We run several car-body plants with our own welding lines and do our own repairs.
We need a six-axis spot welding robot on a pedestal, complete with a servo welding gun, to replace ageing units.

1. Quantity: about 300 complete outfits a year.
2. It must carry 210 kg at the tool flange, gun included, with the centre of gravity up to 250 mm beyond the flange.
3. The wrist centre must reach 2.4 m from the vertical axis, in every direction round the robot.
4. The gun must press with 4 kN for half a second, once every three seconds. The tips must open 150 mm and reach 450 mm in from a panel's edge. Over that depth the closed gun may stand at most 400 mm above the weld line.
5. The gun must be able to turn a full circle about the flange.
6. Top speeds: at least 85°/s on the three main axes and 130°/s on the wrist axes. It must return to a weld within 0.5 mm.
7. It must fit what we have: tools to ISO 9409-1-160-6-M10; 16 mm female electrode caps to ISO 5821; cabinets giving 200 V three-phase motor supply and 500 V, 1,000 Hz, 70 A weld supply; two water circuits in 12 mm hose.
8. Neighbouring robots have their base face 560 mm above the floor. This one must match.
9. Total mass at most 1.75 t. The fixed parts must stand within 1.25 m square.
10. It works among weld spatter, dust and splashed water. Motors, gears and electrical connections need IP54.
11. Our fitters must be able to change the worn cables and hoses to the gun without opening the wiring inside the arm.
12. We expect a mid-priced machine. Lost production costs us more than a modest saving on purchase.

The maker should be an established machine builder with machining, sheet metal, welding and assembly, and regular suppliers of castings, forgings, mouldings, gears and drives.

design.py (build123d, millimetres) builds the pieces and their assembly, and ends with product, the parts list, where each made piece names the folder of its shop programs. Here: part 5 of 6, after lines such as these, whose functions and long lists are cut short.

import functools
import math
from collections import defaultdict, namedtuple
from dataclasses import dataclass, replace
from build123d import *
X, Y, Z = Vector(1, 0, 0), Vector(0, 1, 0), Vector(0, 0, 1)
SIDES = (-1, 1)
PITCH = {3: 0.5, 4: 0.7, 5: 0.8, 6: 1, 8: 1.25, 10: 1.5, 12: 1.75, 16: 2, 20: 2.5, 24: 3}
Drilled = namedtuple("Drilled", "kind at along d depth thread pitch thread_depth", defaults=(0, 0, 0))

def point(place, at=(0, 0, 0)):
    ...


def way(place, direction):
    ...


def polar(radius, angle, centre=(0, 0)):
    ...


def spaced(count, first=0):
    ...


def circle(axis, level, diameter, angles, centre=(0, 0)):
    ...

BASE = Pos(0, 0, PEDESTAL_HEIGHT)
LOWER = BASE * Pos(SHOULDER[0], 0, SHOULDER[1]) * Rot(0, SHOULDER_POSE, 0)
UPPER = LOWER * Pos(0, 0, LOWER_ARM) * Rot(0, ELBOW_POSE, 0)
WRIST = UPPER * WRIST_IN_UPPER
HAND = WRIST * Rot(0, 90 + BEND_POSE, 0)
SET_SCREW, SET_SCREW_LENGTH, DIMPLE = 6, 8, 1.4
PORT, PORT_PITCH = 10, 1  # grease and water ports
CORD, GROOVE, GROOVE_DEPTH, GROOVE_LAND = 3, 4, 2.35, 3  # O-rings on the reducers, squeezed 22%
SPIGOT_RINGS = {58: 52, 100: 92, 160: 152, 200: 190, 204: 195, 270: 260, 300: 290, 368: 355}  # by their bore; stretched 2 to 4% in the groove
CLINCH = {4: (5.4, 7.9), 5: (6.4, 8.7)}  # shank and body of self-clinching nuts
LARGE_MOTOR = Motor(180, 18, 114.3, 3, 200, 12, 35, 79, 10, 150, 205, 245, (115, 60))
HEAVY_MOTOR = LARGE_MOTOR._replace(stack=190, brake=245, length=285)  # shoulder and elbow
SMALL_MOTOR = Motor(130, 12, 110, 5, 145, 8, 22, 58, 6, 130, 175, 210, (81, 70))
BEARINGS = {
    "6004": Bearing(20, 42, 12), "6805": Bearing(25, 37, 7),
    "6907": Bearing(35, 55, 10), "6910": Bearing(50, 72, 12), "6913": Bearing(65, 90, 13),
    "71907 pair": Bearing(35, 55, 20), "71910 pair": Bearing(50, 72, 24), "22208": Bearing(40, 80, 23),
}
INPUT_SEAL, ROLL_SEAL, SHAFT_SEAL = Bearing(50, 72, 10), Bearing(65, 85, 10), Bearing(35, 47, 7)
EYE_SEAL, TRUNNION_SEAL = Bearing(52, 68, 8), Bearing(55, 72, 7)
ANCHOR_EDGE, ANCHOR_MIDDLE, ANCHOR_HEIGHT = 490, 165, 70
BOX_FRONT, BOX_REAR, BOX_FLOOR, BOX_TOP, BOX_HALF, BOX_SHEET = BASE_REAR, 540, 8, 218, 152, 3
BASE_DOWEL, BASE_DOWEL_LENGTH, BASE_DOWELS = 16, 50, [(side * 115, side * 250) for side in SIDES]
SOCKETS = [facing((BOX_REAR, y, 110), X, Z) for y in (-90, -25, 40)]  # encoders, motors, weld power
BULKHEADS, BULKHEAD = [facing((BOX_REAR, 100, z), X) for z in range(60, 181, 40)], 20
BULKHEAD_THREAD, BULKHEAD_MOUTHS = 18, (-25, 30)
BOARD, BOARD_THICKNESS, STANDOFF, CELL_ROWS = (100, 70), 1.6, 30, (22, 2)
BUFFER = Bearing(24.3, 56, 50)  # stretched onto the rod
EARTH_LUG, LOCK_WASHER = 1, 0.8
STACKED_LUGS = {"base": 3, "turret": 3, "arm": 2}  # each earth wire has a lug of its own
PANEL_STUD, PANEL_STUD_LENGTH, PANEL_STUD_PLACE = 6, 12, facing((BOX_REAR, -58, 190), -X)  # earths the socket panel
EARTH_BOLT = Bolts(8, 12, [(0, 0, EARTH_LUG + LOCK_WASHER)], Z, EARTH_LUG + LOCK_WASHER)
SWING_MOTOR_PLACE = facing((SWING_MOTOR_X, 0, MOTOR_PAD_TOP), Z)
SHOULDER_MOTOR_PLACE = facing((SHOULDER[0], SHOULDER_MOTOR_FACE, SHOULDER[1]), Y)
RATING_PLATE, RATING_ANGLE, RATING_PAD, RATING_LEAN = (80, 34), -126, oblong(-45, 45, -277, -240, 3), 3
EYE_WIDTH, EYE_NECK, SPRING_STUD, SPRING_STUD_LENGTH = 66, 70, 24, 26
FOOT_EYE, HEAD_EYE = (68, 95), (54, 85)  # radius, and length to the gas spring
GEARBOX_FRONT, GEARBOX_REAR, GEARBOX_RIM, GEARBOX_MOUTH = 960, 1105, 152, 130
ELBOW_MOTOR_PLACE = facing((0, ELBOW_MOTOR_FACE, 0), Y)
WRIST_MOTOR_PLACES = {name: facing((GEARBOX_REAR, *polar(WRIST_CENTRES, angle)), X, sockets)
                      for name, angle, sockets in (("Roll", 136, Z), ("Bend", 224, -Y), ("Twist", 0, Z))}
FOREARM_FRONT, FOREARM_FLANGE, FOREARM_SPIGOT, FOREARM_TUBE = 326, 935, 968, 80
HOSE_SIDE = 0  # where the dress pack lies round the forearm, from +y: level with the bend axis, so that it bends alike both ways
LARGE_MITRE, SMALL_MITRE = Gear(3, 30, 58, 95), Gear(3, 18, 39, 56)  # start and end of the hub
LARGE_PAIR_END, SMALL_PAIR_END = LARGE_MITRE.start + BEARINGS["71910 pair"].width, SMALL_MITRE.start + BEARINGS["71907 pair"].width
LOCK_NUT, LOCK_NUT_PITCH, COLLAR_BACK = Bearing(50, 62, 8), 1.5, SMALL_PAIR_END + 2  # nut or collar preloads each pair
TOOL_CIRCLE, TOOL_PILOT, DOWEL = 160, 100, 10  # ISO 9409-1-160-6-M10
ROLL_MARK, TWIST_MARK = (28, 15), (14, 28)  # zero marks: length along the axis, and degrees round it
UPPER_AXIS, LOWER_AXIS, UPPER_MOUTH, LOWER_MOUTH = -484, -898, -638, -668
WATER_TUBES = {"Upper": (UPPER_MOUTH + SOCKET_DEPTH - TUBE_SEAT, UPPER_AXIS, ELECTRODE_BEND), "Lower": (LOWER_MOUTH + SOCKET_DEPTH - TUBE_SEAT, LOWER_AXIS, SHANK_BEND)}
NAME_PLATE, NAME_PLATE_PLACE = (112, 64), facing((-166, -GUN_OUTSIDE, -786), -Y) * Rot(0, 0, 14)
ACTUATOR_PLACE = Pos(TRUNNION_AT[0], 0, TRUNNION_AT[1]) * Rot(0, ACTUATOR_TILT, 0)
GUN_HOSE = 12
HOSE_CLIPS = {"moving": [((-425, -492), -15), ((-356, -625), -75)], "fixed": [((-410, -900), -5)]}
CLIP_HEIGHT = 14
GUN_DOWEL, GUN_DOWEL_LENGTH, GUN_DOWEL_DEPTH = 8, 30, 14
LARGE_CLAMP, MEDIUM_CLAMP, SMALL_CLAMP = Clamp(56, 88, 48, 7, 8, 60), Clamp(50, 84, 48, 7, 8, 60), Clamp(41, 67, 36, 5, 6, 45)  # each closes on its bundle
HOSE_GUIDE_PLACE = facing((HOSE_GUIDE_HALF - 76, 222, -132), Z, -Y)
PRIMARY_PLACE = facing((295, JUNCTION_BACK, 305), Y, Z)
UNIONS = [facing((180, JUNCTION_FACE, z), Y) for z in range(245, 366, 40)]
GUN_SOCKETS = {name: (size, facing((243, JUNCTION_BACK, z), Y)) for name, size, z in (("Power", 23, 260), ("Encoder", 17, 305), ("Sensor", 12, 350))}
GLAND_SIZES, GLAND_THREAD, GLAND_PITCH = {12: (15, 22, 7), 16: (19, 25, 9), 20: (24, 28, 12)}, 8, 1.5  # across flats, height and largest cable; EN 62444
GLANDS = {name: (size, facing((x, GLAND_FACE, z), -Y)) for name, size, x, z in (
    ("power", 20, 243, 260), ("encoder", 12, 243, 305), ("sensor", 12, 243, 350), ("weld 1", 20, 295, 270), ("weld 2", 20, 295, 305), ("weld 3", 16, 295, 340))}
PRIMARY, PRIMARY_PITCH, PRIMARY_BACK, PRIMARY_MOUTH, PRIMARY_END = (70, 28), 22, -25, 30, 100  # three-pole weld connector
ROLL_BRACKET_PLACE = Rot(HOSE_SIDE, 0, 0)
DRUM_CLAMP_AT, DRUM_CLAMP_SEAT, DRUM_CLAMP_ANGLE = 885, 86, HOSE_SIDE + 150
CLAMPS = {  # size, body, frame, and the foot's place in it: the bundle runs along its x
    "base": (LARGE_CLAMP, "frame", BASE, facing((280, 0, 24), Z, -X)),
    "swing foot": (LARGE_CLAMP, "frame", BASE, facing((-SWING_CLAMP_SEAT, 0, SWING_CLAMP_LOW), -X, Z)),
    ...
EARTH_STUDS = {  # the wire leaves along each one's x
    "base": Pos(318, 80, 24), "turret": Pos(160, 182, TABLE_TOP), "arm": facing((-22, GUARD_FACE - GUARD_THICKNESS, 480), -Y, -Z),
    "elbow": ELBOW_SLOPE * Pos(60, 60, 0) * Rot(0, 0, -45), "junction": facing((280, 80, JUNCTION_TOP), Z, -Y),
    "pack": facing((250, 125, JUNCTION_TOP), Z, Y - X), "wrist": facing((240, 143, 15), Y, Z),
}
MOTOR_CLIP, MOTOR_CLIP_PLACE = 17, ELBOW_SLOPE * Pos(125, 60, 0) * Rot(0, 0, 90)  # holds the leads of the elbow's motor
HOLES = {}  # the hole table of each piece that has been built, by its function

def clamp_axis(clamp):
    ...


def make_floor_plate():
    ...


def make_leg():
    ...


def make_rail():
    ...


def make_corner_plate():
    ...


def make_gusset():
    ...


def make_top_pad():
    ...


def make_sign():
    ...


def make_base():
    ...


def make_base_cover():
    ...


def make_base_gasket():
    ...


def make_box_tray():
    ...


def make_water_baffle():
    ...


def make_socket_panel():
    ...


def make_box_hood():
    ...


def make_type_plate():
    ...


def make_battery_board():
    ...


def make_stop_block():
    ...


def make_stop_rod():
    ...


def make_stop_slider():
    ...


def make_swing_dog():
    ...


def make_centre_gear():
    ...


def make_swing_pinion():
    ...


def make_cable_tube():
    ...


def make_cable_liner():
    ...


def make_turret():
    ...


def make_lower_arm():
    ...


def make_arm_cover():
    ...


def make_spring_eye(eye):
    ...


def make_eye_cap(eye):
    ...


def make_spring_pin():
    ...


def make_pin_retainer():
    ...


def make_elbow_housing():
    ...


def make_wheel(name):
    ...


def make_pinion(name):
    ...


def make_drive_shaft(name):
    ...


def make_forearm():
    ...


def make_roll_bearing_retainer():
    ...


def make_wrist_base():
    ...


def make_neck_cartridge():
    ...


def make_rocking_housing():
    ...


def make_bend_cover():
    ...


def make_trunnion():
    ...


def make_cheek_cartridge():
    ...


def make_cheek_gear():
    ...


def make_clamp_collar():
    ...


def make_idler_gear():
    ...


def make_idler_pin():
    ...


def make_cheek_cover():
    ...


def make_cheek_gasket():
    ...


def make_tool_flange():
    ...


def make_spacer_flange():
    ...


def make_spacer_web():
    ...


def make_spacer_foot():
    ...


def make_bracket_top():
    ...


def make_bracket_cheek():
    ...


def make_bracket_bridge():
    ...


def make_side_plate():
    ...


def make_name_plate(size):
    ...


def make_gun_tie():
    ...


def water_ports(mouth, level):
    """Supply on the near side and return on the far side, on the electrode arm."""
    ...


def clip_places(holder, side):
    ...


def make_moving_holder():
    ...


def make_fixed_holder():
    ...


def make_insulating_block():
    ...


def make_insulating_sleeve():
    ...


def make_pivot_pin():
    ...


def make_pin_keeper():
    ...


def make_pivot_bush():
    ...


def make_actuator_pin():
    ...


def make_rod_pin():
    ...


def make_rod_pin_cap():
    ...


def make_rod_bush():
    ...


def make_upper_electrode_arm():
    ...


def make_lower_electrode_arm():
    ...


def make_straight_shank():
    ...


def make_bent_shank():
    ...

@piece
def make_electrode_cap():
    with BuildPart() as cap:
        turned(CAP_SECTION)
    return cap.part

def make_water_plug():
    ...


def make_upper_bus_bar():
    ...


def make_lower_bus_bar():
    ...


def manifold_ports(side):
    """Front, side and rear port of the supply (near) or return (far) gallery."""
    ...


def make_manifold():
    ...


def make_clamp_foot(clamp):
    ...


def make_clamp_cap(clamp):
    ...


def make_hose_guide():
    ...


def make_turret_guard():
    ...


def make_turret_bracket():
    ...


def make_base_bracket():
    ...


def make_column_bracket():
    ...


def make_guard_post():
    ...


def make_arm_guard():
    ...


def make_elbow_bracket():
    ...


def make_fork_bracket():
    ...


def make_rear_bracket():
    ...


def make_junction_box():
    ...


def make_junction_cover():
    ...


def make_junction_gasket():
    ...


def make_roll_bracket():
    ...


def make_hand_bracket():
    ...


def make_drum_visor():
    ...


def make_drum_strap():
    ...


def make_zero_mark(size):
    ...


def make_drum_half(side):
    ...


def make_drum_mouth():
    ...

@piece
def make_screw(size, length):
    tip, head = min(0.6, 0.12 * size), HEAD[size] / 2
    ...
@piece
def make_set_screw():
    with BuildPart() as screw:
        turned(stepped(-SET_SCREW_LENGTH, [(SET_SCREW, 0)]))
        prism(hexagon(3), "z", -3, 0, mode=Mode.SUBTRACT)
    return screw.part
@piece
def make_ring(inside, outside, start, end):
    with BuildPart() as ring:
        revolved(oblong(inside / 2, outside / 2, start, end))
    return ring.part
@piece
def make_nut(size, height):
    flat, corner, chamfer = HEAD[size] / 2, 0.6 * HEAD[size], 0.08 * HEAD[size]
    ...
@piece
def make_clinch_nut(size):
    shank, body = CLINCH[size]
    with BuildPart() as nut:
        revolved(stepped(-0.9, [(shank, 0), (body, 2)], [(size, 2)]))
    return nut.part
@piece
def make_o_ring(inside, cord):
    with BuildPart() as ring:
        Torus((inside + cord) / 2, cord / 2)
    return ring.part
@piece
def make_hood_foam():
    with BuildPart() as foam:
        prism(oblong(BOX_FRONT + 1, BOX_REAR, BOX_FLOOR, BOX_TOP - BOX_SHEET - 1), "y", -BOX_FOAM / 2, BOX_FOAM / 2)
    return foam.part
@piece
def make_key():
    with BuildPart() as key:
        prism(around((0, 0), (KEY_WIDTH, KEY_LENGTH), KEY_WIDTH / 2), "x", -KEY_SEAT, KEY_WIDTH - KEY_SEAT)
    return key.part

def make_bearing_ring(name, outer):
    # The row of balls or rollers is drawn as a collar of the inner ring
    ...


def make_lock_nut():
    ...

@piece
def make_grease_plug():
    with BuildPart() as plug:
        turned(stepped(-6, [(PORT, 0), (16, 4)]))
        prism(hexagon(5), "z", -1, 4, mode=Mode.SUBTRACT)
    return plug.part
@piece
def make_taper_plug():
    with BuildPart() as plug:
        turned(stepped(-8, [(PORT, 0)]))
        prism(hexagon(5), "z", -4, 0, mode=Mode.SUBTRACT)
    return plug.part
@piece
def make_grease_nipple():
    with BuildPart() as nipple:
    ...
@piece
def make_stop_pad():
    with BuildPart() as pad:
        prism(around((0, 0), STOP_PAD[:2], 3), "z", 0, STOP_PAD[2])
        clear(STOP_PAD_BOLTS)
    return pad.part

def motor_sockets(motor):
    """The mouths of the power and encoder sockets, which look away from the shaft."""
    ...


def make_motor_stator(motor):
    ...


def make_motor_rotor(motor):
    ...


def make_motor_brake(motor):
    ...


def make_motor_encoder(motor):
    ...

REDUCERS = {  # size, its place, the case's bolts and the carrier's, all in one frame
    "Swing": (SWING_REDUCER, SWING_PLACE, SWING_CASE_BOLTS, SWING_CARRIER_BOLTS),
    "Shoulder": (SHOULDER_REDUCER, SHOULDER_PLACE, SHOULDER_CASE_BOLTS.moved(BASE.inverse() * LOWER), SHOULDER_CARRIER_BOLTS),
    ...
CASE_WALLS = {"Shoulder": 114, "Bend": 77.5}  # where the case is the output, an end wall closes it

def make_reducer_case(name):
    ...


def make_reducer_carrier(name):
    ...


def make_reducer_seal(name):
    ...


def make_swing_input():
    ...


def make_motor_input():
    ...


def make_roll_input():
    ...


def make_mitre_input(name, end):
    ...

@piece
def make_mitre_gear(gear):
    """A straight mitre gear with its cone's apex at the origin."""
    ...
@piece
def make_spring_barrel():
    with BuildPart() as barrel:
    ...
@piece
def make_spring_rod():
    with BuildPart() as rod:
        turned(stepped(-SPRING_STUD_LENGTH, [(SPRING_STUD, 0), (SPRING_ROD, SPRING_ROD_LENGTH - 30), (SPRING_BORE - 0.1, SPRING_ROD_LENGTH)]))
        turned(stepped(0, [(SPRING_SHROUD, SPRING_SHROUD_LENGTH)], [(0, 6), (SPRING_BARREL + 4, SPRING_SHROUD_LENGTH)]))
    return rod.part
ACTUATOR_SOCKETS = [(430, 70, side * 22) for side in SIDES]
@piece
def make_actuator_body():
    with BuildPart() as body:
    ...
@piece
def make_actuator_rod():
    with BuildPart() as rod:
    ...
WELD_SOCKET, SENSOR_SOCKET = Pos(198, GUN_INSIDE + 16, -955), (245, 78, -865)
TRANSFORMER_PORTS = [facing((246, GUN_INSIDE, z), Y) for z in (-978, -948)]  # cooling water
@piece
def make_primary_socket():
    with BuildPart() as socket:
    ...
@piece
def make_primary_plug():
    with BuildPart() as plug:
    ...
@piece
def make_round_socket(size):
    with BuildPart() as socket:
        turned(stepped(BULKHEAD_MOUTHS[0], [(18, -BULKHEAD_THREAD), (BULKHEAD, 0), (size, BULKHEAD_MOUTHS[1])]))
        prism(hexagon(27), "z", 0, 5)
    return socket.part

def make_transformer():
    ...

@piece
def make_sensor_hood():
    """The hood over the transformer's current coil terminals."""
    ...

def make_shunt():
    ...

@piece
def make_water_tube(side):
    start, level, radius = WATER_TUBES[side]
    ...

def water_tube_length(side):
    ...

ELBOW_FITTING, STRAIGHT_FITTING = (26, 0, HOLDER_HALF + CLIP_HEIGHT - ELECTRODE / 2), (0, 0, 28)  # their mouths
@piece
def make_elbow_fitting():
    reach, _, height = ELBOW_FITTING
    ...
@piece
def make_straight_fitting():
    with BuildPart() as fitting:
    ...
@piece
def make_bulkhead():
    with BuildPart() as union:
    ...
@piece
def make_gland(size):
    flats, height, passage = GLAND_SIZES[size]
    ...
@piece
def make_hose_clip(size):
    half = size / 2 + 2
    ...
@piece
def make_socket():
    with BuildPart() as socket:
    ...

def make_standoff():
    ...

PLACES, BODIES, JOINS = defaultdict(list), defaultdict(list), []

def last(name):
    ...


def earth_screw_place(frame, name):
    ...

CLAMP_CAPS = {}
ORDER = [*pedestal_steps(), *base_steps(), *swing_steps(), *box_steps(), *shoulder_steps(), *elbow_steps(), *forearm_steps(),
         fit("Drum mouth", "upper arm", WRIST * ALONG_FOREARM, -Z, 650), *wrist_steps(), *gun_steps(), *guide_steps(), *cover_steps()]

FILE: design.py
# ---------------------------------------------------------------- Wiring
# The controller's cabinet holds the breakers, the amplifiers, the brake supply, the stop circuit and the weld inverter.
# Socket 1, encoders: 5 V, 0.2 A and a screened data pair for each of the seven; the battery board keeps their counts at 3.6 V.
#   The transformer's thermostat and current coil end here too.
# Socket 2, motors: 200 V three-phase; over a cycle 25 A to shoulder and elbow, 20 A to the swing, 10 A to the others; brakes 24 V, 1 A each.
# Socket 3, welding: 500 V, 1000 Hz, 70 A as a steady current, to the transformer. Its earth, of half the feed's section, bonds every link that clamps the feed.
# Water 1 and 2: supply and return of the electrodes' manifold; 3 and 4: those of the transformer.
# The motors' leads are single fine-stranded wires, which bear more twist and tighter bends than a cable of their section; all signals are screened.
# The arm's harness ends in the junction box. The dress pack from there to the gun is a wear part, plugged at both ends.

MOTORS = {"Swing": (LARGE_MOTOR, BASE * SWING_MOTOR_PLACE), "Shoulder": (HEAVY_MOTOR, BASE * SHOULDER_MOTOR_PLACE),
          "Elbow": (HEAVY_MOTOR, UPPER * ELBOW_MOTOR_PLACE), **{name: (SMALL_MOTOR, WRIST * place) for name, place in WRIST_MOTOR_PLACES.items()}}
WELD_CORES = [("WELD U", "black", 70), ("WELD V", "brown", 70), ("PE", "green-yellow", 0)]
SENSOR_CORES = [("HOT A", "brown", 0.1), ("HOT B", "white", 0.1), ("COIL A", "blue", 0.1), ("COIL B", "black", 0.1)]
FEED_WIRES = (1, 1, 1, 2, 2, 2, 3, 3)  # in the arm each pole is several 16 mm2 wires, which bear the swing's twist; a sealed crimp splice joins them
CONTACTS = {  # in the inserts of the base's sockets
    "encoders": [(x, y) for x in range(-44, 45, 8) for y in (-9, -3, 3, 9)],
    "motors": [*((x, y) for x in (-46, -30, -14, 2, 10, 18, 26) for y in (-12, -4, 4, 12)), *((x, y) for x in (38, 43, 48) for y in range(-10, 11, 5))],
    "welding": [*((x, y) for x in (-33, -11, 11, 33) for y in (-8, 8)), (-50, 0), (50, 0)],  # the last two are the earth terminals of its frame
}
BONDED = {"base": BASE, "turret": BASE, "arm": LOWER, "elbow": UPPER, "junction": UPPER}
DRUM_LOOP = [*((DRUM_CLAMP_AT, angle) for angle in (190, 235, 277)), (852, 316), (775, 332), (698, 316), *((665, angle) for angle in range(277, 50, -37)),
             (635, HOSE_SIDE + 16)]
LOOP_RADIUS = (FOREARM_TUBE + GEARBOX_RIM) / 2
GUN_HOSE_LENGTHS = {"moving": [(72, 160, 685), (97, 160, 685)], "fixed": [(116, 600), (140, 600)]}  # from hold to hold


def led(frame, *spots):
    return [point(frame, spot) for spot in spots]


def end(on_copy, by, frame, at, out, **more):
    return {"on": on_copy, "by": by, "at": point(frame, at), "out": way(frame, out), **more}


def hold(frame, at, along, **more):
    return {"at": point(frame, at), "along": way(frame, along), **more}


def copy_at(name, place):
    return next(f"{name}-{k + 1}" for k, other in enumerate(PLACES[name]) if (point(other) - point(place)).length < 0.1)


def hose_end(place, straight=False):
    name, mouth, out = ("Straight fitting", STRAIGHT_FITTING, Z) if straight else ("Elbow fitting", ELBOW_FITTING, X)
    return end(copy_at(name, HAND * place), "fitting", HAND * place, mouth, out)


def earth_end(name, frame):
    place = frame * EARTH_STUDS[name]
    screw = copy_at(f"Screw M{EARTH_BOLT.size}x{EARTH_BOLT.length}", earth_screw_place(frame, name) * Pos(EARTH_BOLT.seats[0]))
    lugs = {str(k + 1): point(place, Z * (LOCK_WASHER + k * EARTH_LUG)) for k in range(STACKED_LUGS.get(name, 1))}
    return end(screw, "ring M8", place, Z * LOCK_WASHER, X, row=way(place, Z), pins=lugs)


def union_end(place, side):
    return end(copy_at("Water bulkhead", place), "fitting", place, Z * BULKHEAD_MOUTHS[side > 0], Z * side)


def primary_end(name, place, level):
    return end(copy_at(name, place), "screw", place, Z * level, Z * math.copysign(1, level), row=way(place, X), pitch=PRIMARY_PITCH)


def clamp_holds(*names):
    return {name: hold(frame * place, (0, 0, clamp_axis(clamp)), X, by=CLAMP_CAPS[name], after=CLAMP_CAPS[name])
            for name, (clamp, _, frame, place) in CLAMPS.items() if name in names}

def power_cores(axis, amps):
    return [*((f"J{axis} {phase}", colour, amps) for phase, colour in zip("UVW", ("red", "white", "blue"))),
            ("PE", "green-yellow", 0), (f"J{axis} BRAKE+", "brown", 1), (f"J{axis} BRAKE-", "black", 1)]


def encoder_cores(axis):
    return [(f"J{axis} +5V", "red", 0.2), (f"J{axis} 0V", "black", 0.2), (f"J{axis} DATA+", "blue", 0.02), (f"J{axis} DATA-", "white", 0.02),
            (f"BAT{axis}", "orange", 0.01), ("GND", "grey", 0.01)]


def cable(use, cores, first, second, pins=range(1, 7)):
    """The cores go from these pins of the first end to the second's, in their order."""
    kind, diameter = {"encoder": ("6x0.34", 6.5), "sensor": ("4x0.34", 6)}[use]
    return {"kind": f"{kind} screened robot cable", "d": diameter, "from": first, "to": second,
            "cores": [[net, str(pin), str(k + 1), colour, amps] for k, (pin, (net, colour, amps)) in enumerate(zip(pins, cores))]}


def motor_wires(axis, amps, first, second, pins=range(1, 7)):
    sections = [10 if amps > 10 else 2.5] * 4 + [0.75] * 2
    return [[net, f"{first}.{pin}", f"{second}.{k}", f"{section} mm2 flex 600 V {colour}", load]
            for k, (pin, section, (net, colour, load)) in enumerate(zip(pins, sections, power_cores(axis, amps)), 1)]


def water_hose(first, second):
    return {"kind": "black PU hose 12x8", "d": GUN_HOSE, "from": first, "to": second}


def arm_harness():
    ends = {name: end(f"Socket-{k + 1}", "spring" if name == "encoders" else "screw", BASE * SOCKETS[k], (0, 0, -15), -Z,
                      pins={str(pin): point(BASE * SOCKETS[k], (x, y, -15)) for pin, (x, y) in enumerate(spots, 1)})
            for k, (name, spots) in enumerate(CONTACTS.items())}
    ends |= {"batteries": {"board": "Battery board-1", "ref": "J1"}, "jackets": hold(BASE, (440, -75, 105), X, by="strip"),
             **{f"weld {k}": end("Primary socket-1", "screw", UPPER * PRIMARY_PLACE, ((k - 2) * PRIMARY_PITCH, 0, PRIMARY_BACK), -Z) for k in (1, 2, 3)},
             "panel earth": end("Earth stud-1", "ring M6", BASE * PANEL_STUD_PLACE, Z * (BOX_SHEET + LOCK_WASHER), X, row=-X),
             **{f"{name} earth": earth_end(name, frame) for name, frame in BONDED.items()},
             **{f"gun {name.lower()}": end(f"{name} socket-1", "solder", UPPER * place, Z * BULKHEAD_MOUTHS[0], -Z, pins={
                 str(pin): point(UPPER * place, at) for pin, at in enumerate(circle("z", BULKHEAD_MOUTHS[0], size / 2, spaced(6)), 1)})
                for name, (size, place) in GUN_SOCKETS.items()}}
    bonds = [("welding.10", "panel earth.1", 25), ("welding.9", "base earth.1", 25), ("base earth.2", "turret earth.1", 16), ("base earth.3", "turret earth.2", 16),
             ("turret earth.3", "arm earth.1", 25), ("arm earth.2", "elbow earth.1", 25), ("splice 3.1", "junction earth.1", 25)]
    wires = [["PE", first, second, f"{section} mm2 flex 600 V green-yellow", 0] for first, second, section in bonds]
    for k, (net, colour, amps) in enumerate(WELD_CORES, 1):
        ends[f"splice {k}"] = hold(UPPER, (245, -30, 252 + 22 * k), (0.8, 0.6, 0), by="splice", body="upper arm")
        wires += [[net, f"welding.{pin}", f"splice {k}.1", f"16 mm2 flex 600 V {colour}", round(amps / FEED_WIRES.count(k), 1)]
                  for pin, pole in enumerate(FEED_WIRES, 1) if pole == k]
        wires.append([net, f"splice {k}.1", f"weld {k}.1", f"{50 if amps else 25} mm2 flex 600 V {colour}", amps])
    cables = [cable("sensor", SENSOR_CORES, "encoders", "gun sensor", range(43, 47))]
    for k, (inlet, union) in enumerate(zip(BULKHEADS, UNIONS), 1):
        ends |= {f"water {k}": union_end(BASE * inlet, -1), f"union {k}": union_end(UPPER * union, -1)}
        cables.append(water_hose(f"water {k}", f"union {k}"))
    for k, (axis, amps) in enumerate(zip([*MOTORS, "Gun"], (20, 25, 25, 10, 10, 10, 10))):
        power, encoder, large = f"{axis.lower()} power", f"{axis.lower()} encoder", amps > 10
        if axis in MOTORS:
            size, place = MOTORS[axis]
            for name, plug, at in zip((power, encoder), ("M40 6" if large else "M23 6", "M17 6"), motor_sockets(size)):
                ends[name] = end(f"{axis} stator-1", plug, place, at, Z, keyed=f"label J{k + 1}")
        wires += motor_wires(k + 1, amps, "motors", power, [*range(4 * k + 1, 4 * k + 5), 2 * k + 29, 2 * k + 30])
        cables.append(cable("encoder", encoder_cores(k + 1), "jackets", encoder, range(6 * k + 1, 6 * k + 7)))
        contacts = [*(f"encoders.{4 * k + pin}" for pin in (1, 2, 3, 4)), *(f"batteries.{2 * k + pin}" for pin in (1, 2))]  # one core to a contact
        wires += [[net, contact, f"jackets.{6 * k + pin}", f"0.34 mm2 {colour}", load]
                  for pin, (contact, (net, colour, load)) in enumerate(zip(contacts, encoder_cores(k + 1)), 1)]
    holds = clamp_holds("base", "swing foot", "swing head", "turret", "shoulder", "arm foot", "arm head", "elbow", "wrist fork")
    holds |= {f"{name} gland": hold(UPPER * place, (0, 0, 10), Z, by=copy_at(f"Gland M{size}", UPPER * place)) for name, (size, place) in GLANDS.items()}
    holds["motor clip"] = hold(UPPER * MOTOR_CLIP_PLACE, (0, 0, CLIP_HEIGHT), X, by="Cable clip-1", after="Cable clip-1")
    runs = [
        ["jackets", 145, *led(BASE, (475, -95, 105), (445, -128, 95)), "batteries"], ["jackets", 88, "encoders"],
        ["base", 310, *led(BASE, (390, 5, 55), (435, 45, 42)), "base earth"], ["turret", 385, *led(BASE, (265, 185, 580), (265, 200, 440)), "turret earth"],
        ["welding", 215, *led(BASE, (485, 45, 155), (510, 20, 190)), "panel earth"], ["arm foot", 145, "arm earth"],
        ["wrist fork", 290, *led(UPPER, (185, -35, 220), (180, -10, 135)), "elbow earth"], ["splice 3", 150, *led(UPPER, (275, -5, 348), (280, 25, 394)), "junction earth"],
        *({"via": [name, length, "base"], "cover": "ties"} for name, length in (("jackets", 195), ("motors", 260), ("welding", 265))),
        *([f"water {k}", length, *led(BASE * place, (0, 0, -85)), "base"] for k, (length, place) in enumerate(zip((275, 280, 295, 315), BULKHEADS), 1)),
        {"via": ["base", 350, *led(BASE, (160, 0, 56), (75, 0, 38)), "swing foot"], "cover": "sleeve"}, ["swing foot", 723, "swing head"],
        {"via": ["swing head", 595, *led(BASE, (25, 112, 955), (50, 190, 870), (55, 175, 730)), "turret"], "cover": "sleeve"},
        *({"via": ["turret", length, *led(BASE, (280, y + 50, 655)), f"swing {plug}"], "cover": "sleeve"} for plug, y, length in (("power", -22, 300), ("encoder", 22, 305))),
        *({"via": ["turret", length, *led(BASE, (265, 195, z), (180, 270, z - 20), (-140, 320, z - 20)), f"shoulder {plug}"], "cover": "sleeve"}
          for plug, z, length in (("power", 660, 735), ("encoder", 630, 770))),
        {"via": ["turret", 980, *led(BASE, (310, 100, 625), (340, -50, 570), (258, -178, 500), (130, -300, 425), (-50, -328, 392)), "shoulder",
                 625, *led(BASE, (-280, -328, 620), (-270, -326, 790)), "arm foot", 548, "arm head",
                 497, *led(UPPER, (25, -320, -20)), "elbow", 300, *led(UPPER, (98, -288, 285), (162, -205, 285)), "wrist fork"], "cover": "grey sleeve"},
        *({"via": ["wrist fork", length, *led(UPPER, *((x, y + shift, z) for x, y, z in spots)), f"{axis} {plug}"], "cover": "sleeve"}
          for axis, length, spots in (("roll", 355, [(175, -30, 370), (95, -65, 448)]), ("bend", 375, [(178, -30, 230), (150, -80, 195), (100, -140, 222)]),
                                      ("twist", 368, [(172, 10, 355), (95, 90, 385)]))
          for plug, shift in (("power", 10), ("encoder", -10))),
        {"via": ["wrist fork", 255, *led(UPPER, (195, -25, 200)), "motor clip"], "cover": "sleeve"},
        *({"via": ["motor clip", length, *led(UPPER, (185, 240, 110), (160, 335, z)), f"elbow {plug}"], "cover": "sleeve"}
          for plug, z, length in (("power", 60, 425), ("encoder", 40, 485))),
        *({"via": ["wrist fork", length, f"splice {k}", 98, f"weld {k} gland", 95, f"weld {k}"], "cover": "sleeve"} for k, length in enumerate((115, 115, 125), 1)),
        {"via": ["wrist fork", 176, "power gland", 95, "gun power"], "cover": "shrink"},
        *(["wrist fork", length, f"{name} gland", 95, f"gun {name}"] for name, length in (("encoder", 178), ("sensor", 192))),
        *(["wrist fork", length, f"union {k}"] for k, length in enumerate((268, 266, 268, 280), 1)),
    ]
    return {"name": "Arm", "after": last("Small clamp foot"), "ends": ends, "holds": holds, "runs": runs, "wires": wires, "cables": cables}


def dress_pack():
    plug_types = {"power": "M23 6", "encoder": "M17 6", "sensor": "M12 4"}
    ends = {"supply": primary_end("Primary plug", UPPER * PRIMARY_PLACE, PRIMARY_END), "primary": primary_end("Primary plug", HAND * WELD_SOCKET, PRIMARY_END),
            "pack earth": earth_end("pack", UPPER), "wrist earth": earth_end("wrist", WRIST * ROLL_BRACKET_PLACE),
            "gun sensor": end("Transformer-1", plug_types["sensor"], HAND, SENSOR_SOCKET, Y, exit=way(HAND, Z)),
            **{f"gun {use}": end("Actuator body-1", plug_types[use], HAND * ACTUATOR_PLACE, at, -X) for use, at in zip(plug_types, ACTUATOR_SOCKETS)},
            **{name.lower(): end(f"{name} socket-1", plug_types[name.lower()], UPPER * place, Z * BULKHEAD_MOUTHS[1], Z) for name, (_, place) in GUN_SOCKETS.items()}}
    for name, socket in (("supply", "Primary socket-1"), ("primary", "Transformer-1")):
        ends[name] |= {"drawn": ends[name]["on"], "on": socket}
    wires = [*([net, f"supply.{k}", f"primary.{k}", f"{35 if amps else 25} mm2 flex 600 V {colour}", amps] for k, (net, colour, amps) in enumerate(WELD_CORES, 1)),
             ["PE", "pack earth.1", "wrist earth.1", "16 mm2 flex 600 V green-yellow", 0], *motor_wires(7, 10, "power", "gun power")]
    cables = [cable(use, cores, use, f"gun {use}") for use, cores in (("encoder", encoder_cores(7)), ("sensor", SENSOR_CORES))]
    cooled = [*(hose_end(manifold_ports(side)[2]) for side in SIDES), *(hose_end(place, True) for place in TRANSFORMER_PORTS)]
    for k, (union, fitting) in enumerate(zip(UNIONS, cooled), 1):
        ends |= {f"water {k}": union_end(UPPER * union, 1), f"gun water {k}": fitting}
        cables.append(water_hose(f"water {k}", f"gun water {k}"))
    runs = [
        {"via": ["supply", 475, *led(UPPER, (230, 337, 305), (60, 250, 300)), "side"], "cover": "sleeve"},
        ["pack earth", 395, *led(UPPER, (150, 200, 400), (20, 210, 335)), "side"],
        *({"via": [name.lower(), length, *led(UPPER * place, (-70, 0, 150)), "side"], "cover": "sleeve"}
          for (name, (_, place)), length in zip(GUN_SOCKETS.items(), (430, 415, 430))),
        *([f"water {k}", length, *led(UPPER * place, (-55, 0, 90)), "side"] for k, (place, length) in enumerate(zip(UNIONS, (335, 330, 330, 340)), 1)),
        {"via": ["side", 575, *led(WRIST, (1000, 212, 30), (905, 170, 85), (885, 80, 118), (885, -25, 116)), "drum",
                 1250, *led(WRIST, *((x, *polar(LOOP_RADIUS, angle)) for x, angle in DRUM_LOOP)), "lip", 189, "roll"], "cover": "sleeve"},
        ["roll", 180, *led(WRIST * ROLL_BRACKET_PLACE, (270, 172, 30), (250, 162, 74)), "wrist earth"],
        {"via": ["roll", 1275, *led(WRIST, (220, 185, 5), (110, 220, 18), (15, 224, -30)),
                 *led(HAND * HOSE_GUIDE_PLACE, (0, 0, 32), (0, 0, -32)),
                 *led(HAND, (-85, 215, -280), (-212, 130, -338), (-200, -50, -350), (-90, -85, -355), (0, 0, -357)), "spacer"], "cover": "sleeve"},
        {"via": ["spacer", 445, *led(HAND, (138, 142, -385), (135, 150, -470), (70, 122, -580)), "gun"], "cover": "sleeve"},
        *({"via": ["spacer", 515, *led(HAND, (150, 150, -400), (165, 130, -540), (240, 80, z)), f"gun {plug}"], "cover": "sleeve"}
          for plug, z in (("power", -645), ("encoder", -605))),
        {"via": ["gun", 265, *led(HAND, (110, 115, -780)), "primary"], "cover": "sleeve"}, ["gun", 305, *led(HAND, (140, 135, -775)), "gun sensor"],
        *(["gun", length, *led(HAND, (70, 160, -860), (170, 200, z + 45), (x, 140, z)), f"gun water {k}"]
          for k, (length, x, z) in enumerate(((555, 215, -1055), (510, 220, -1024), (490, 244, -978), (475, 244, -948)), 1)),
    ]
    return {"name": "Dress pack", "after": last("Small clamp foot"), "ends": ends, "runs": runs, "wires": wires, "cables": cables,
            "holds": clamp_holds("side", "drum", "lip", "roll", "spacer", "gun")}


def gun_hose(holder, side):
    """Cooling water between the manifold and an electrode arm: the supply on the near side, the return on the far one."""
    upper, clips = holder == "moving", clip_places(holder, side)
    arm_port = water_ports(*((UPPER_MOUTH, UPPER_AXIS) if upper else (LOWER_MOUTH, LOWER_AXIS)))[side > 0]
    holds = {f"clip {k + 1}": hold(HAND * place, (0, 0, CLIP_HEIGHT), X, by=copy_at("Hose clip", HAND * place)) for k, place in enumerate(clips)}
    spots = [(-310, 46, -725), (-190, 46, -810), (-132, 46, -900), (-118, 46, -995), (-60, 36, -1026)] if upper else \
            [(-350, 46, -940), (-320, 56, -1005), (-240, 68, -1040), (0, 72, -1040)]
    lengths = GUN_HOSE_LENGTHS[holder][side > 0]
    clipped = ["arm", *(item for pair in zip(lengths, holds) for item in pair)]
    free = [clipped[-1], lengths[-1], *led(HAND, *((x, side * y, z) for x, y, z in spots)), "manifold"]
    return {"name": f"{holder.capitalize()} arm {'return' if side > 0 else 'supply'}", "holds": holds,
            "runs": [clipped, free if upper else {"via": free, "cover": "white ties"}],
            "ends": {"arm": hose_end(arm_port), "manifold": hose_end(manifold_ports(side)[not upper], upper)},
            "cables": [{"kind": f"{'red' if side > 0 else 'green'} PU hose 12x8", "d": GUN_HOSE, "from": "arm", "to": "manifold"}]}


HARNESSES = [arm_harness(), dress_pack(), *(gun_hose(holder, side) for holder in HOSE_CLIPS for side in SIDES)]

# ---------------------------------------------------------------- List of pieces

STEEL, SHAFT_STEEL, ALLOY_STEEL, GEAR_STEEL = "mild steel S235", "steel C45", "alloy steel 42CrMo4", "case-hardening steel 16MnCr5"
IRON, ALUMINIUM, SHEET_ALUMINIUM = "ductile iron", "aluminium 6061-T6", "aluminium 5052-H32"
COPPER, HARD_COPPER = "copper", "copper CuCrZr"
BLUE, CREAM, BLACK, SILVER = "#0b5cc8 paint", "#ece0cc paint", "#17171a paint", "aluminium"
PAINTED_OVER = ("M6x12", "M6x16", "M6x20", "M8x35", "M8x45", "M10x45", "M10x60", "M12x50", "M16x100")  # screws, with the arm


def made(material, finish, *names):
    return {name: {"folder": name.lower().replace(" ", "_"), "material": material, "finish": finish} for name in names}


def bought(name, finish, grams, material="steel", threads=()):
    return {"bought": name, "finish": finish, "material": material, "grams": grams, **({"threads": list(threads)} if threads else {})}


def stud(size, start, end, pitch=None):
    return {"male": True, "d": size, "pitch": pitch or PITCH[size], "from": [0, 0, start], "to": [0, 0, end]}


def tapped(make, *sizes):
    make(*sizes)
    return [{"male": False, "d": hole.thread, "pitch": hole.pitch, "from": hole.at, "to": hole.at + hole.along * hole.thread_depth}
            for hole in HOLES[(make, *sizes)] if isinstance(hole, Drilled) and hole.thread]


MADE = {
    **made(STEEL, CREAM, "Floor plate", "Leg", "Rail", "Corner plate", "Gusset", "Top pad"),
    **made(SHEET_ALUMINIUM, BLACK, "Sign", "Near drum half", "Far drum half", "Name plate"),
    **made(IRON, BLUE, "Base", "Turret", "Lower arm", "Elbow housing", "Forearm", "Wrist base", "Rocking housing"),
    **made(STEEL, BLUE, "Base cover", "Box tray", "Socket panel", "Box hood", "Arm cover", "Cheek cover"),
    **made("rubber NBR", "black rubber", "Base gasket", "Cheek gasket"),
    **made("FR4", "green plastic", "Battery board"),
    **made(STEEL, BLACK, "Stop block", "Spacer flange", "Spacer web", "Spacer foot", "Turret guard", "Turret bracket", "Guard post",
           "Arm guard", "Elbow bracket", "Rear bracket", "Roll bracket", "Hand bracket"),
    **made(GEAR_STEEL, "steel", "Centre gear", "Swing pinion", "Cheek gear", "Idler gear", "Roll wheel", "Roll pinion", "Bend wheel",
           "Bend pinion", "Twist wheel", "Twist pinion"),
    **made(ALLOY_STEEL, "steel", "Roll shaft", "Bend shaft", "Twist shaft"),
    **made(STEEL, "blackened steel", "Cable tube"),
    **made(SHAFT_STEEL, BLUE, "Foot eye", "Head eye", "Tool flange"),
    **made(ALUMINIUM, BLUE, "Foot eye cap", "Head eye cap", "Bend cover"),
    **made(ALLOY_STEEL, "blackened steel", "Balancer pin", "Pivot pin", "Actuator pin", "Rod pin", "Rod pin cap"),
    **made(SHAFT_STEEL, "steel", "Neck cartridge", "Trunnion", "Cheek cartridge", "Roll bearing retainer"),
    **made(ALUMINIUM, BLACK, "Drum mouth"),
    **made("aluminium 6063-T6", BLACK, "Large clamp foot", "Small clamp foot", "Small clamp cap"),
    **made("aluminium 6063-T6", "aluminium", "Large clamp cap"),
    **made(ALUMINIUM, SILVER, "Bracket top", "Bracket cheek", "Bracket bridge", "Side plate", "Gun tie", "Moving holder", "Fixed holder"),
    **made("phenolic laminate", "black plastic", "Insulating block", "Insulating sleeve", "Pivot bush", "Rod bush"),
    **made(HARD_COPPER, "copper", "Upper electrode arm", "Lower electrode arm", "Straight shank", "Bent shank"),
    **made(COPPER, "copper", "Upper bus bar", "Lower bus bar"),
    **made("brass C360", "brass", "Water plug", "Manifold"),
    **made(ALLOY_STEEL, "bright steel", "Idler pin"),
    **made(SHAFT_STEEL, "blackened steel", "Pin retainer", "Pin keeper", "Stop slider", "Clamp collar"),
    **made("acetal (POM)", "black plastic", "Cable liner", "Hose guide"),
    **made("aluminium 6063-T6", BLACK, "Medium clamp foot"),
    **made("aluminium 6063-T6", "aluminium", "Medium clamp cap"),
    **made(STEEL, BLUE, "Water baffle"),
    **made(SHEET_ALUMINIUM, BLACK, "Rating plate", "Drum visor"),
    **made(SHEET_ALUMINIUM, SILVER, "Roll mark", "Twist mark"),
    **made(ALLOY_STEEL, "blackened steel", "Stop rod", "Swing dog"),
    **made(STEEL, BLACK, "Base bracket", "Column bracket", "Fork bracket"),
    **made("aluminium 6063-T6", BLACK, "Junction box"),
    **made(SHEET_ALUMINIUM, BLACK, "Junction cover", "Drum strap"),
    **made("rubber NBR", "black rubber", "Junction gasket"),
    **made(SHEET_ALUMINIUM, SILVER, "Type plate"),
}

def bought_pieces():
    pieces, input_threads = {}, {"Swing": tapped(make_swing_input), "Twist": tapped(make_mitre_input, "Twist", 100)}
    for name, (size, _, _, _) in REDUCERS.items():
        servo = MOTORS[name][0]
        kilowatts, torque, *masses = {HEAVY_MOTOR: (5.5, 35, 16500, 7500, 4000, 500), LARGE_MOTOR: (4.4, 28.4, 13500, 6000, 4000, 500),
                                      SMALL_MOTOR: (1.8, 11.5, 6000, 2700, 1900, 300)}[servo]
        unit = f"AC robot servo motor 200 V {kilowatts} kW, {torque} N m to 1500 rpm, 4000 rpm at most, with shaft seal, 24 V brake and absolute encoder"
        for part, grams in zip(("stator", "rotor", "brake", "encoder"), masses):
            threads = tapped(make_motor_rotor, servo) if part == "rotor" else ()
            pieces[f"{name} {part}"] = bought(unit, "steel" if part == "rotor" else BLACK, grams, threads=threads)
        unit = f"two-stage cycloidal reducer {size.flange} mm, {size.ratio}:1, with main bearing and lip seals"
        case, carrier, gear = {"Swing": (15, 60, 4.5), "Shoulder": (20, 46, 2), "Elbow": (19, 30, 2),
                               "Roll": (5, 14, 1.5), "Bend": (9, 11, 0.6), "Twist": (5, 5, 0.2)}[name]
        pieces[f"{name} reducer case"] = bought(unit, BLUE, 1000 * case, threads=tapped(make_reducer_case, name))
        pieces[f"{name} reducer carrier"] = bought(unit, "blackened steel", 1000 * carrier, threads=tapped(make_reducer_carrier, name))
        pieces[f"{name} reducer input"] = bought(unit, "steel", 1000 * gear, threads=input_threads.get(name, ()))
        pieces[f"{name} reducer seal"] = bought(unit, "black rubber", 60, "rubber NBR")
    for name, size in BEARINGS.items():
        kind = {"6": "sealed ball bearing", "7": "angular-contact ball bearing", "2": "spherical roller bearing"}[name[0]]
        for ring in ("inner", "outer"):
            grams = round(0.006 * make_bearing_ring(name, ring == "outer").volume)
            pieces[f"Bearing {name} {ring}"] = bought(f"{kind} {name}, {size.bore} x {size.outside} x {size.width}", "steel", grams)
    spring = "nitrogen gas spring, 40 rod, 300 stroke, 20 kN at 160 bar rising to 30 kN"
    actuator = "roller screw gun actuator 200 V 1.5 kW, 11.6 kN, 5 lead, with brake and encoder"
    transformer = "MFDC welding transformer 75 kVA 500 V 1000 Hz with rectifier, thermostat and current coil"
    fitting, through_wall = [stud(PORT, 0, -8, PORT_PITCH)], [stud(BULKHEAD, 0, -BULKHEAD_THREAD, 1)]
    pieces |= {name: {"bought": name.replace("O-ring", "ORING"), "material": "rubber NBR"} for name in PLACES if name.startswith("O-ring")}
    pieces |= {f"Spigot ring {seat}": bought(f"O-ring {inside} x {CORD}, NBR 70", "black rubber", round(inside / 36), "rubber NBR") for seat, inside in SPIGOT_RINGS.items()}
    pieces |= {f"{name} seal": bought("radial shaft seal {} x {} x {}".format(*size), "black rubber", size.outside // 2, "rubber NBR")
               for name, size in (("Input", INPUT_SEAL), ("Roll", ROLL_SEAL), ("Shaft", SHAFT_SEAL), ("Eye", EYE_SEAL), ("Trunnion", TRUNNION_SEAL))}
    pieces |= {f"{name} socket": bought(f"M{size} panel socket with M20x1 fixing", "zinc steel", 4 * size, "brass", through_wall) for name, (size, _) in GUN_SOCKETS.items()}
    # Screws are of grade 12.9, and go in with a thread locker that seals.
    pieces |= {name: {"bought": name.replace("Screw", "ISO4762"), "finish": BLUE if name[6:] in PAINTED_OVER else "blackened steel"}
               for name in PLACES if name.startswith("Screw")}
    return pieces | {
        "Large mitre gear": bought("ground mitre gear, module 3, 30 teeth, finished by its maker with bore 35, keyway, 55 G7 bearing seat and M50x1.5 hub",
                                   "steel", 750, threads=[stud(LOCK_NUT.bore, LARGE_PAIR_END, LARGE_MITRE.end, LOCK_NUT_PITCH)]),
        "Small mitre gear": bought("ground mitre gear, module 3, 18 teeth, bore 20 with keyway", "steel", 280),
        "Lock nut": bought("slim slotted lock nut M50x1.5", "blackened steel", 55, threads=tapped(make_lock_nut)),
        "Large shim": bought("peel shim ring 50 x 56 x 0.5", "steel", 2),
        "Small shim": bought("peel shim ring 35 x 41 x 0.5", "steel", 1.4),
        "End washer": bought("large washer ISO 7093 M8, 300 HV", "zinc steel", 6),
        "Stack shim": bought("peel shim ring 36 x 42 x 1", "steel", 3),
        "Gas spring rod": bought(spring, BLUE, 6000, threads=[stud(SPRING_STUD, 0, -SPRING_STUD_LENGTH)]),
        "Gas spring barrel": bought(spring, BLUE, 8000, threads=[stud(SPRING_STUD, 0, SPRING_STUD_LENGTH)]),
        "Stop pad": bought("urethane stop pad 60 x 30 x 20 on a steel base", "black rubber", 95),
        "Stop buffer": bought("urethane tube buffer {} x {} x {}, 95 Shore A".format(*BUFFER), "black rubber", 120, "TPU"),
        "Electrode cap": bought("female electrode cap ISO 5821 16 x 20, taper 1:10, CuCrZr", "copper", 22, "copper"),
        "Primary socket": bought("three-pole weld primary socket, 150 A 630 V, for 25 to 50 mm2", "black plastic", 220, "PA6"),
        "Primary plug": bought("latching three-pole weld primary plug, 150 A 630 V, for 25 to 50 mm2", "black plastic", 240, "PA6"),
        "Taper plug": bought("taper screw plug DIN 906 M10x1", "zinc steel", 4, threads=fitting),
        "Grease nipple": bought("grease nipple DIN 71412 A M10x1", "zinc steel", 6, threads=[stud(PORT, 0, -5.5, PORT_PITCH)]),
        "Grease plug": bought("screw plug M10x1 with captive seal", "zinc steel", 9, threads=[stud(PORT, 0, -6, PORT_PITCH)]),
        "Socket": bought("heavy-duty bulkhead connector, size 24B, with modular inserts", "grey paint", 350, "aluminium"),
        "Water bulkhead": bought("bulkhead union M20x1 for 12 mm hose", "brass", 110, "brass", through_wall),
        "Standoff": bought(f"hexagon standoff M3 x {STANDOFF}, male and female", "brass", 6, "brass", [stud(3, -STANDOFF, -STANDOFF - 4), *tapped(make_standoff)]),
        "Actuator body": bought(actuator, BLACK, 15000, "aluminium"),
        "Actuator rod": bought(actuator, "chrome", 2500),
        "Transformer": bought(transformer, "#d4d4d6 paint", 30000, threads=tapped(make_transformer)),
        "Sensor hood": bought(transformer, "black plastic", 120, "PA6"),
        "Shunt": bought("laminated copper leaf shunt 56 x 12, 60 foils, tinned ends, nuts in one of them", "copper", 1800, "copper", tapped(make_shunt)),
        **{f"{side} water tube": bought(f"PTFE tube 6 x 4, {water_tube_length(side)} long, one end cut at 45 degrees", "white plastic", grams, "PTFE") | {"flexible": True}
           for side, grams in zip(WATER_TUBES, (20, 15))},
        "Elbow fitting": bought("swivel push-in elbow M10x1 for 12 mm hose, thread coated with sealant", "brass", 55, "brass", fitting),
        "Straight fitting": bought("push-in fitting M10x1 for 12 mm hose, thread coated with sealant", "brass", 40, "brass", fitting),
        "Hose clip": bought("screw-down hose clip 12 mm", "white plastic", 3, "PA6"),
        "Cable clip": bought(f"screw-down cable clip {MOTOR_CLIP} mm", "black plastic", 4, "PA6"),
        **{f"Gland M{size}": bought(f"cable gland M{size}x{GLAND_PITCH}, IP68, with strain relief for cables to {passage} mm", "nickel", round(size ** 3 / 250), "brass",
                                    [stud(size, 0, -GLAND_THREAD, GLAND_PITCH)]) for size, (_, _, passage) in GLAND_SIZES.items()},
        "Key": bought("parallel key DIN 6885 A 6 x 6 x 20", "steel", 5),
        "Set screw": {"bought": f"ISO4026 M{SET_SCREW}x{SET_SCREW_LENGTH}"},
        "Dowel": {"bought": f"ISO2338 {DOWEL}x20"},
        "Gun dowel": {"bought": f"ISO2338 {GUN_DOWEL}x{GUN_DOWEL_LENGTH}"},
        "Base dowel": {"bought": f"ISO2338 {BASE_DOWEL}x{BASE_DOWEL_LENGTH}"},
        "Anchor stud": {"bought": f"ROD M20x{ANCHOR_HEIGHT}"},  # the length that is bonded into the floor is left off
        "Lock washer M8": bought("toothed earthing lock washer DIN 6798 A 8.4", "zinc steel", 0.7),
        "Lock washer M6": bought("toothed earthing lock washer DIN 6798 A 6.4", "zinc steel", 0.3),
        "Earth stud": {"bought": f"STUD M{PANEL_STUD}x{PANEL_STUD_LENGTH}"},
        "Nut M6": {"bought": "ISO4032 M6"},
        "Thick washer": bought("thick washer DIN 6340 13 x 35 x 5", "blackened steel", 32),
        "Conical washer": bought("conical washer DIN 6796 10.5 x 23 x 2.5", "zinc steel", 6),
        "Nut M12": {"bought": "ISO4032 M12", "finish": "blackened steel"},
        "Washer M20": {"bought": "ISO7089 M20"},
        "Nut M20": {"bought": "ISO4032 M20"},
        "Bulkhead nut": {"bought": "ISO4035 M20x1", "finish": "brass"},
        **{f"Clinch nut M{size}": {"bought": f"CLINCH M{size}"} for size in CLINCH},
        "Hood foam": bought("self-adhesive EPDM foam pad 194 x 206 x 5", "black rubber", 25, "foam"),
        "Steady bush": bought("oil-filled sintered bronze bush ISO 2795 20 x 25 x 20", "bronze", 24, "sintered bronze"),
    }


def hinge(name, on_body, moves, frame, axis, at=(0, 0, 0), limits=None, pose=0):
    joint = {"name": name, "type": "hinge", "on": on_body, "moves": moves, "at": point(frame, at), "axis": way(frame, axis)}
    return joint | ({"range": [limit - pose for limit in limits]} if limits else {})


def shaft_hinge(body, on_body, frame, axis=Z):
    return hinge(body, on_body, body, frame, axis)


def geared(follows, drive, ratio, follower, driver):
    return {"follows": follows, "drive": drive, "ratio": ratio, "between": [follower, driver]}


def reduced(follows, name, sense):
    ratio = sense * REDUCERS[name][0].ratio
    return geared(follows, name.lower(), ratio, f"{name} reducer input-1", f"{name} reducer {'case' if name in CASE_WALLS else 'carrier'}-1") | {"unit": True}


def drive(name, rated, peak, speed, **more):
    return {"joint": name.lower(), "by": [f"{name} stator-1", f"{name} rotor-1"], "rated": rated, "peak": peak, "speed": speed, "brake": True} | more


if __name__ == "__main__":
    assembly = Compound(children=[
        *[place * make_floor_plate() for place in PLACES["Floor plate"]],  # Floor plate
        *[place * make_leg() for place in PLACES["Leg"]],  # Leg
        *[place * make_rail() for place in PLACES["Rail"]],  # Rail
        *[place * make_corner_plate() for place in PLACES["Corner plate"]],  # Corner plate
        *[place * make_gusset() for place in PLACES["Gusset"]],  # Gusset
        *[place * make_top_pad() for place in PLACES["Top pad"]],  # Top pad
        *[place * make_sign() for place in PLACES["Sign"]],  # Sign
        *[place * make_base() for place in PLACES["Base"]],  # Base
        *[place * make_turret() for place in PLACES["Turret"]],  # Turret
        *[place * make_lower_arm() for place in PLACES["Lower arm"]],  # Lower arm
        *[place * make_elbow_housing() for place in PLACES["Elbow housing"]],  # Elbow housing
        *[place * make_forearm() for place in PLACES["Forearm"]],  # Forearm
        *[place * make_wrist_base() for place in PLACES["Wrist base"]],  # Wrist base
        *[place * make_rocking_housing() for place in PLACES["Rocking housing"]],  # Rocking housing
        *[place * make_base_cover() for place in PLACES["Base cover"]],  # Base cover
        *[place * make_box_tray() for place in PLACES["Box tray"]],  # Box tray
        *[place * make_socket_panel() for place in PLACES["Socket panel"]],  # Socket panel
        *[place * make_box_hood() for place in PLACES["Box hood"]],  # Box hood
        *[place * make_arm_cover() for place in PLACES["Arm cover"]],  # Arm cover
        *[place * make_cheek_cover() for place in PLACES["Cheek cover"]],  # Cheek cover
        *[place * make_base_gasket() for place in PLACES["Base gasket"]],  # Base gasket
        *[place * make_cheek_gasket() for place in PLACES["Cheek gasket"]],  # Cheek gasket
        *[place * make_battery_board() for place in PLACES["Battery board"]],  # Battery board
        *[place * make_stop_block() for place in PLACES["Stop block"]],  # Stop block
        *[place * make_stop_rod() for place in PLACES["Stop rod"]],  # Stop rod
        *[place * make_stop_slider() for place in PLACES["Stop slider"]],  # Stop slider
        *[place * make_swing_dog() for place in PLACES["Swing dog"]],  # Swing dog
        *[place * make_water_baffle() for place in PLACES["Water baffle"]],  # Water baffle
        *[place * make_cable_liner() for place in PLACES["Cable liner"]],  # Cable liner
        *[place * make_centre_gear() for place in PLACES["Centre gear"]],  # Centre gear
        *[place * make_swing_pinion() for place in PLACES["Swing pinion"]],  # Swing pinion
        *[place * make_cheek_gear() for place in PLACES["Cheek gear"]],  # Cheek gear
        *[place * make_idler_gear() for place in PLACES["Idler gear"]],  # Idler gear
        *[place * make_wheel("Roll") for place in PLACES["Roll wheel"]],  # Roll wheel
        *[place * make_pinion("Roll") for place in PLACES["Roll pinion"]],  # Roll pinion
        *[place * make_drive_shaft("Roll") for place in PLACES["Roll shaft"]],  # Roll shaft
        *[place * make_wheel("Bend") for place in PLACES["Bend wheel"]],  # Bend wheel
        *[place * make_pinion("Bend") for place in PLACES["Bend pinion"]],  # Bend pinion
        *[place * make_drive_shaft("Bend") for place in PLACES["Bend shaft"]],  # Bend shaft
        *[place * make_wheel("Twist") for place in PLACES["Twist wheel"]],  # Twist wheel
        *[place * make_pinion("Twist") for place in PLACES["Twist pinion"]],  # Twist pinion
        *[place * make_drive_shaft("Twist") for place in PLACES["Twist shaft"]],  # Twist shaft
        *[place * make_cable_tube() for place in PLACES["Cable tube"]],  # Cable tube
        *[place * make_spring_eye(FOOT_EYE) for place in PLACES["Foot eye"]],  # Foot eye
        *[place * make_eye_cap(FOOT_EYE) for place in PLACES["Foot eye cap"]],  # Foot eye cap
        *[place * make_spring_eye(HEAD_EYE) for place in PLACES["Head eye"]],  # Head eye
        *[place * make_eye_cap(HEAD_EYE) for place in PLACES["Head eye cap"]],  # Head eye cap
        *[place * make_spring_pin() for place in PLACES["Balancer pin"]],  # Balancer pin
        *[place * make_neck_cartridge() for place in PLACES["Neck cartridge"]],  # Neck cartridge
        *[place * make_trunnion() for place in PLACES["Trunnion"]],  # Trunnion
        *[place * make_cheek_cartridge() for place in PLACES["Cheek cartridge"]],  # Cheek cartridge
        *[place * make_roll_bearing_retainer() for place in PLACES["Roll bearing retainer"]],  # Roll bearing retainer
        *[place * make_bend_cover() for place in PLACES["Bend cover"]],  # Bend cover
        *[place * make_tool_flange() for place in PLACES["Tool flange"]],  # Tool flange
        *[place * make_spacer_flange() for place in PLACES["Spacer flange"]],  # Spacer flange
        *[place * make_spacer_web() for place in PLACES["Spacer web"]],  # Spacer web
        *[place * make_spacer_foot() for place in PLACES["Spacer foot"]],  # Spacer foot
        *[place * make_turret_guard() for place in PLACES["Turret guard"]],  # Turret guard
        *[place * make_turret_bracket() for place in PLACES["Turret bracket"]],  # Turret bracket
        *[place * make_guard_post() for place in PLACES["Guard post"]],  # Guard post
        *[place * make_arm_guard() for place in PLACES["Arm guard"]],  # Arm guard
        *[place * make_elbow_bracket() for place in PLACES["Elbow bracket"]],  # Elbow bracket
        *[place * make_rear_bracket() for place in PLACES["Rear bracket"]],  # Rear bracket
        *[place * make_base_bracket() for place in PLACES["Base bracket"]],  # Base bracket
        *[place * make_column_bracket() for place in PLACES["Column bracket"]],  # Column bracket
        *[place * make_fork_bracket() for place in PLACES["Fork bracket"]],  # Fork bracket
        *[place * make_junction_box() for place in PLACES["Junction box"]],  # Junction box
        *[place * make_junction_cover() for place in PLACES["Junction cover"]],  # Junction cover
        *[place * make_junction_gasket() for place in PLACES["Junction gasket"]],  # Junction gasket
        *[place * make_roll_bracket() for place in PLACES["Roll bracket"]],  # Roll bracket
        *[place * make_hand_bracket() for place in PLACES["Hand bracket"]],  # Hand bracket
        *[place * make_drum_half(-1) for place in PLACES["Near drum half"]],  # Near drum half
        *[place * make_drum_half(1) for place in PLACES["Far drum half"]],  # Far drum half
        *[place * make_drum_mouth() for place in PLACES["Drum mouth"]],  # Drum mouth
        *[place * make_clamp_foot(LARGE_CLAMP) for place in PLACES["Large clamp foot"]],  # Large clamp foot
        *[place * make_clamp_cap(LARGE_CLAMP) for place in PLACES["Large clamp cap"]],  # Large clamp cap
        *[place * make_clamp_foot(SMALL_CLAMP) for place in PLACES["Small clamp foot"]],  # Small clamp foot
        *[place * make_clamp_cap(SMALL_CLAMP) for place in PLACES["Small clamp cap"]],  # Small clamp cap
        *[place * make_bracket_top() for place in PLACES["Bracket top"]],  # Bracket top
        *[place * make_bracket_cheek() for place in PLACES["Bracket cheek"]],  # Bracket cheek
        *[place * make_bracket_bridge() for place in PLACES["Bracket bridge"]],  # Bracket bridge
        *[place * make_side_plate() for place in PLACES["Side plate"]],  # Side plate
        *[place * make_gun_tie() for place in PLACES["Gun tie"]],  # Gun tie
        *[place * make_moving_holder() for place in PLACES["Moving holder"]],  # Moving holder
        *[place * make_fixed_holder() for place in PLACES["Fixed holder"]],  # Fixed holder
        *[place * make_name_plate(NAME_PLATE) for place in PLACES["Name plate"]],  # Name plate
        *[place * make_name_plate(RATING_PLATE) for place in PLACES["Rating plate"]],  # Rating plate
        *[place * make_zero_mark(ROLL_MARK) for place in PLACES["Roll mark"]],  # Roll mark
        *[place * make_zero_mark(TWIST_MARK) for place in PLACES["Twist mark"]],  # Twist mark
        *[place * make_drum_visor() for place in PLACES["Drum visor"]],  # Drum visor
        *[place * make_drum_strap() for place in PLACES["Drum strap"]],  # Drum strap
        *[place * make_type_plate() for place in PLACES["Type plate"]],  # Type plate
        *[place * make_insulating_block() for place in PLACES["Insulating block"]],  # Insulating block
        *[place * make_insulating_sleeve() for place in PLACES["Insulating sleeve"]],  # Insulating sleeve
        *[place * make_pivot_bush() for place in PLACES["Pivot bush"]],  # Pivot bush
        *[place * make_rod_bush() for place in PLACES["Rod bush"]],  # Rod bush
        *[place * make_pivot_pin() for place in PLACES["Pivot pin"]],  # Pivot pin
        *[place * make_actuator_pin() for place in PLACES["Actuator pin"]],  # Actuator pin
        *[place * make_rod_pin() for place in PLACES["Rod pin"]],  # Rod pin
        *[place * make_rod_pin_cap() for place in PLACES["Rod pin cap"]],  # Rod pin cap
        *[place * make_upper_electrode_arm() for place in PLACES["Upper electrode arm"]],  # Upper electrode arm
        *[place * make_lower_electrode_arm() for place in PLACES["Lower electrode arm"]],  # Lower electrode arm
        *[place * make_straight_shank() for place in PLACES["Straight shank"]],  # Straight shank
        *[place * make_bent_shank() for place in PLACES["Bent shank"]],  # Bent shank
        *[place * make_upper_bus_bar() for place in PLACES["Upper bus bar"]],  # Upper bus bar
        *[place * make_lower_bus_bar() for place in PLACES["Lower bus bar"]],  # Lower bus bar
        *[place * make_water_plug() for place in PLACES["Water plug"]],  # Water plug
        *[place * make_manifold() for place in PLACES["Manifold"]],  # Manifold
        *[place * make_idler_pin() for place in PLACES["Idler pin"]],  # Idler pin
        *[place * make_pin_retainer() for place in PLACES["Pin retainer"]],  # Pin retainer
        *[place * make_pin_keeper() for place in PLACES["Pin keeper"]],  # Pin keeper
        *[place * make_clamp_collar() for place in PLACES["Clamp collar"]],  # Clamp collar
        *[place * make_hose_guide() for place in PLACES["Hose guide"]],  # Hose guide
        *[place * make_clamp_foot(MEDIUM_CLAMP) for place in PLACES["Medium clamp foot"]],  # Medium clamp foot
        *[place * make_clamp_cap(MEDIUM_CLAMP) for place in PLACES["Medium clamp cap"]],  # Medium clamp cap
        *[place * make_motor_stator(LARGE_MOTOR) for place in PLACES["Swing stator"]],  # Swing stator
        *[place * make_motor_rotor(LARGE_MOTOR) for place in PLACES["Swing rotor"]],  # Swing rotor
        *[place * make_motor_brake(LARGE_MOTOR) for place in PLACES["Swing brake"]],  # Swing brake
        *[place * make_motor_encoder(LARGE_MOTOR) for place in PLACES["Swing encoder"]],  # Swing encoder
        *[place * make_reducer_case("Swing") for place in PLACES["Swing reducer case"]],  # Swing reducer case
        *[place * make_reducer_carrier("Swing") for place in PLACES["Swing reducer carrier"]],  # Swing reducer carrier
        *[place * make_reducer_seal("Swing") for place in PLACES["Swing reducer seal"]],  # Swing reducer seal
        *[place * make_swing_input() for place in PLACES["Swing reducer input"]],  # Swing reducer input
        *[place * make_motor_stator(HEAVY_MOTOR) for place in PLACES["Shoulder stator"]],  # Shoulder stator
        *[place * make_motor_rotor(HEAVY_MOTOR) for place in PLACES["Shoulder rotor"]],  # Shoulder rotor
        *[place * make_motor_brake(HEAVY_MOTOR) for place in PLACES["Shoulder brake"]],  # Shoulder brake
        *[place * make_motor_encoder(HEAVY_MOTOR) for place in PLACES["Shoulder encoder"]],  # Shoulder encoder
        *[place * make_reducer_case("Shoulder") for place in PLACES["Shoulder reducer case"]],  # Shoulder reducer case
        *[place * make_reducer_carrier("Shoulder") for place in PLACES["Shoulder reducer carrier"]],  # Shoulder reducer carrier
        *[place * make_reducer_seal("Shoulder") for place in PLACES["Shoulder reducer seal"]],  # Shoulder reducer seal
        *[place * make_motor_input() for place in PLACES["Shoulder reducer input"]],  # Shoulder reducer input
        *[place * make_motor_stator(HEAVY_MOTOR) for place in PLACES["Elbow stator"]],  # Elbow stator
        *[place * make_motor_rotor(HEAVY_MOTOR) for place in PLACES["Elbow rotor"]],  # Elbow rotor
        *[place * make_motor_brake(HEAVY_MOTOR) for place in PLACES["Elbow brake"]],  # Elbow brake
        *[place * make_motor_encoder(HEAVY_MOTOR) for place in PLACES["Elbow encoder"]],  # Elbow encoder
        *[place * make_reducer_case("Elbow") for place in PLACES["Elbow reducer case"]],  # Elbow reducer case
        *[place * make_reducer_carrier("Elbow") for place in PLACES["Elbow reducer carrier"]],  # Elbow reducer carrier
        *[place * make_reducer_seal("Elbow") for place in PLACES["Elbow reducer seal"]],  # Elbow reducer seal
        *[place * make_motor_input() for place in PLACES["Elbow reducer input"]],  # Elbow reducer input
        *[place * make_motor_stator(SMALL_MOTOR) for place in PLACES["Roll stator"]],  # Roll stator
        *[place * make_motor_rotor(SMALL_MOTOR) for place in PLACES["Roll rotor"]],  # Roll rotor
        *[place * make_motor_brake(SMALL_MOTOR) for place in PLACES["Roll brake"]],  # Roll brake
        *[place * make_motor_encoder(SMALL_MOTOR) for place in PLACES["Roll encoder"]],  # Roll encoder
        *[place * make_reducer_case("Roll") for place in PLACES["Roll reducer case"]],  # Roll reducer case
        *[place * make_reducer_carrier("Roll") for place in PLACES["Roll reducer carrier"]],  # Roll reducer carrier
        *[place * make_reducer_seal("Roll") for place in PLACES["Roll reducer seal"]],  # Roll reducer seal
        *[place * make_roll_input() for place in PLACES["Roll reducer input"]],  # Roll reducer input
        *[place * make_motor_stator(SMALL_MOTOR) for place in PLACES["Bend stator"]],  # Bend stator
        *[place * make_motor_rotor(SMALL_MOTOR) for place in PLACES["Bend rotor"]],  # Bend rotor
        *[place * make_motor_brake(SMALL_MOTOR) for place in PLACES["Bend brake"]],  # Bend brake
        *[place * make_motor_encoder(SMALL_MOTOR) for place in PLACES["Bend encoder"]],  # Bend encoder
        *[place * make_reducer_case("Bend") for place in PLACES["Bend reducer case"]],  # Bend reducer case
        *[place * make_reducer_carrier("Bend") for place in PLACES["Bend reducer carrier"]],  # Bend reducer carrier
        *[place * make_reducer_seal("Bend") for place in PLACES["Bend reducer seal"]],  # Bend reducer seal
        *[place * make_mitre_input("Bend", 135) for place in PLACES["Bend reducer input"]],  # Bend reducer input
        *[place * make_motor_stator(SMALL_MOTOR) for place in PLACES["Twist stator"]],  # Twist stator
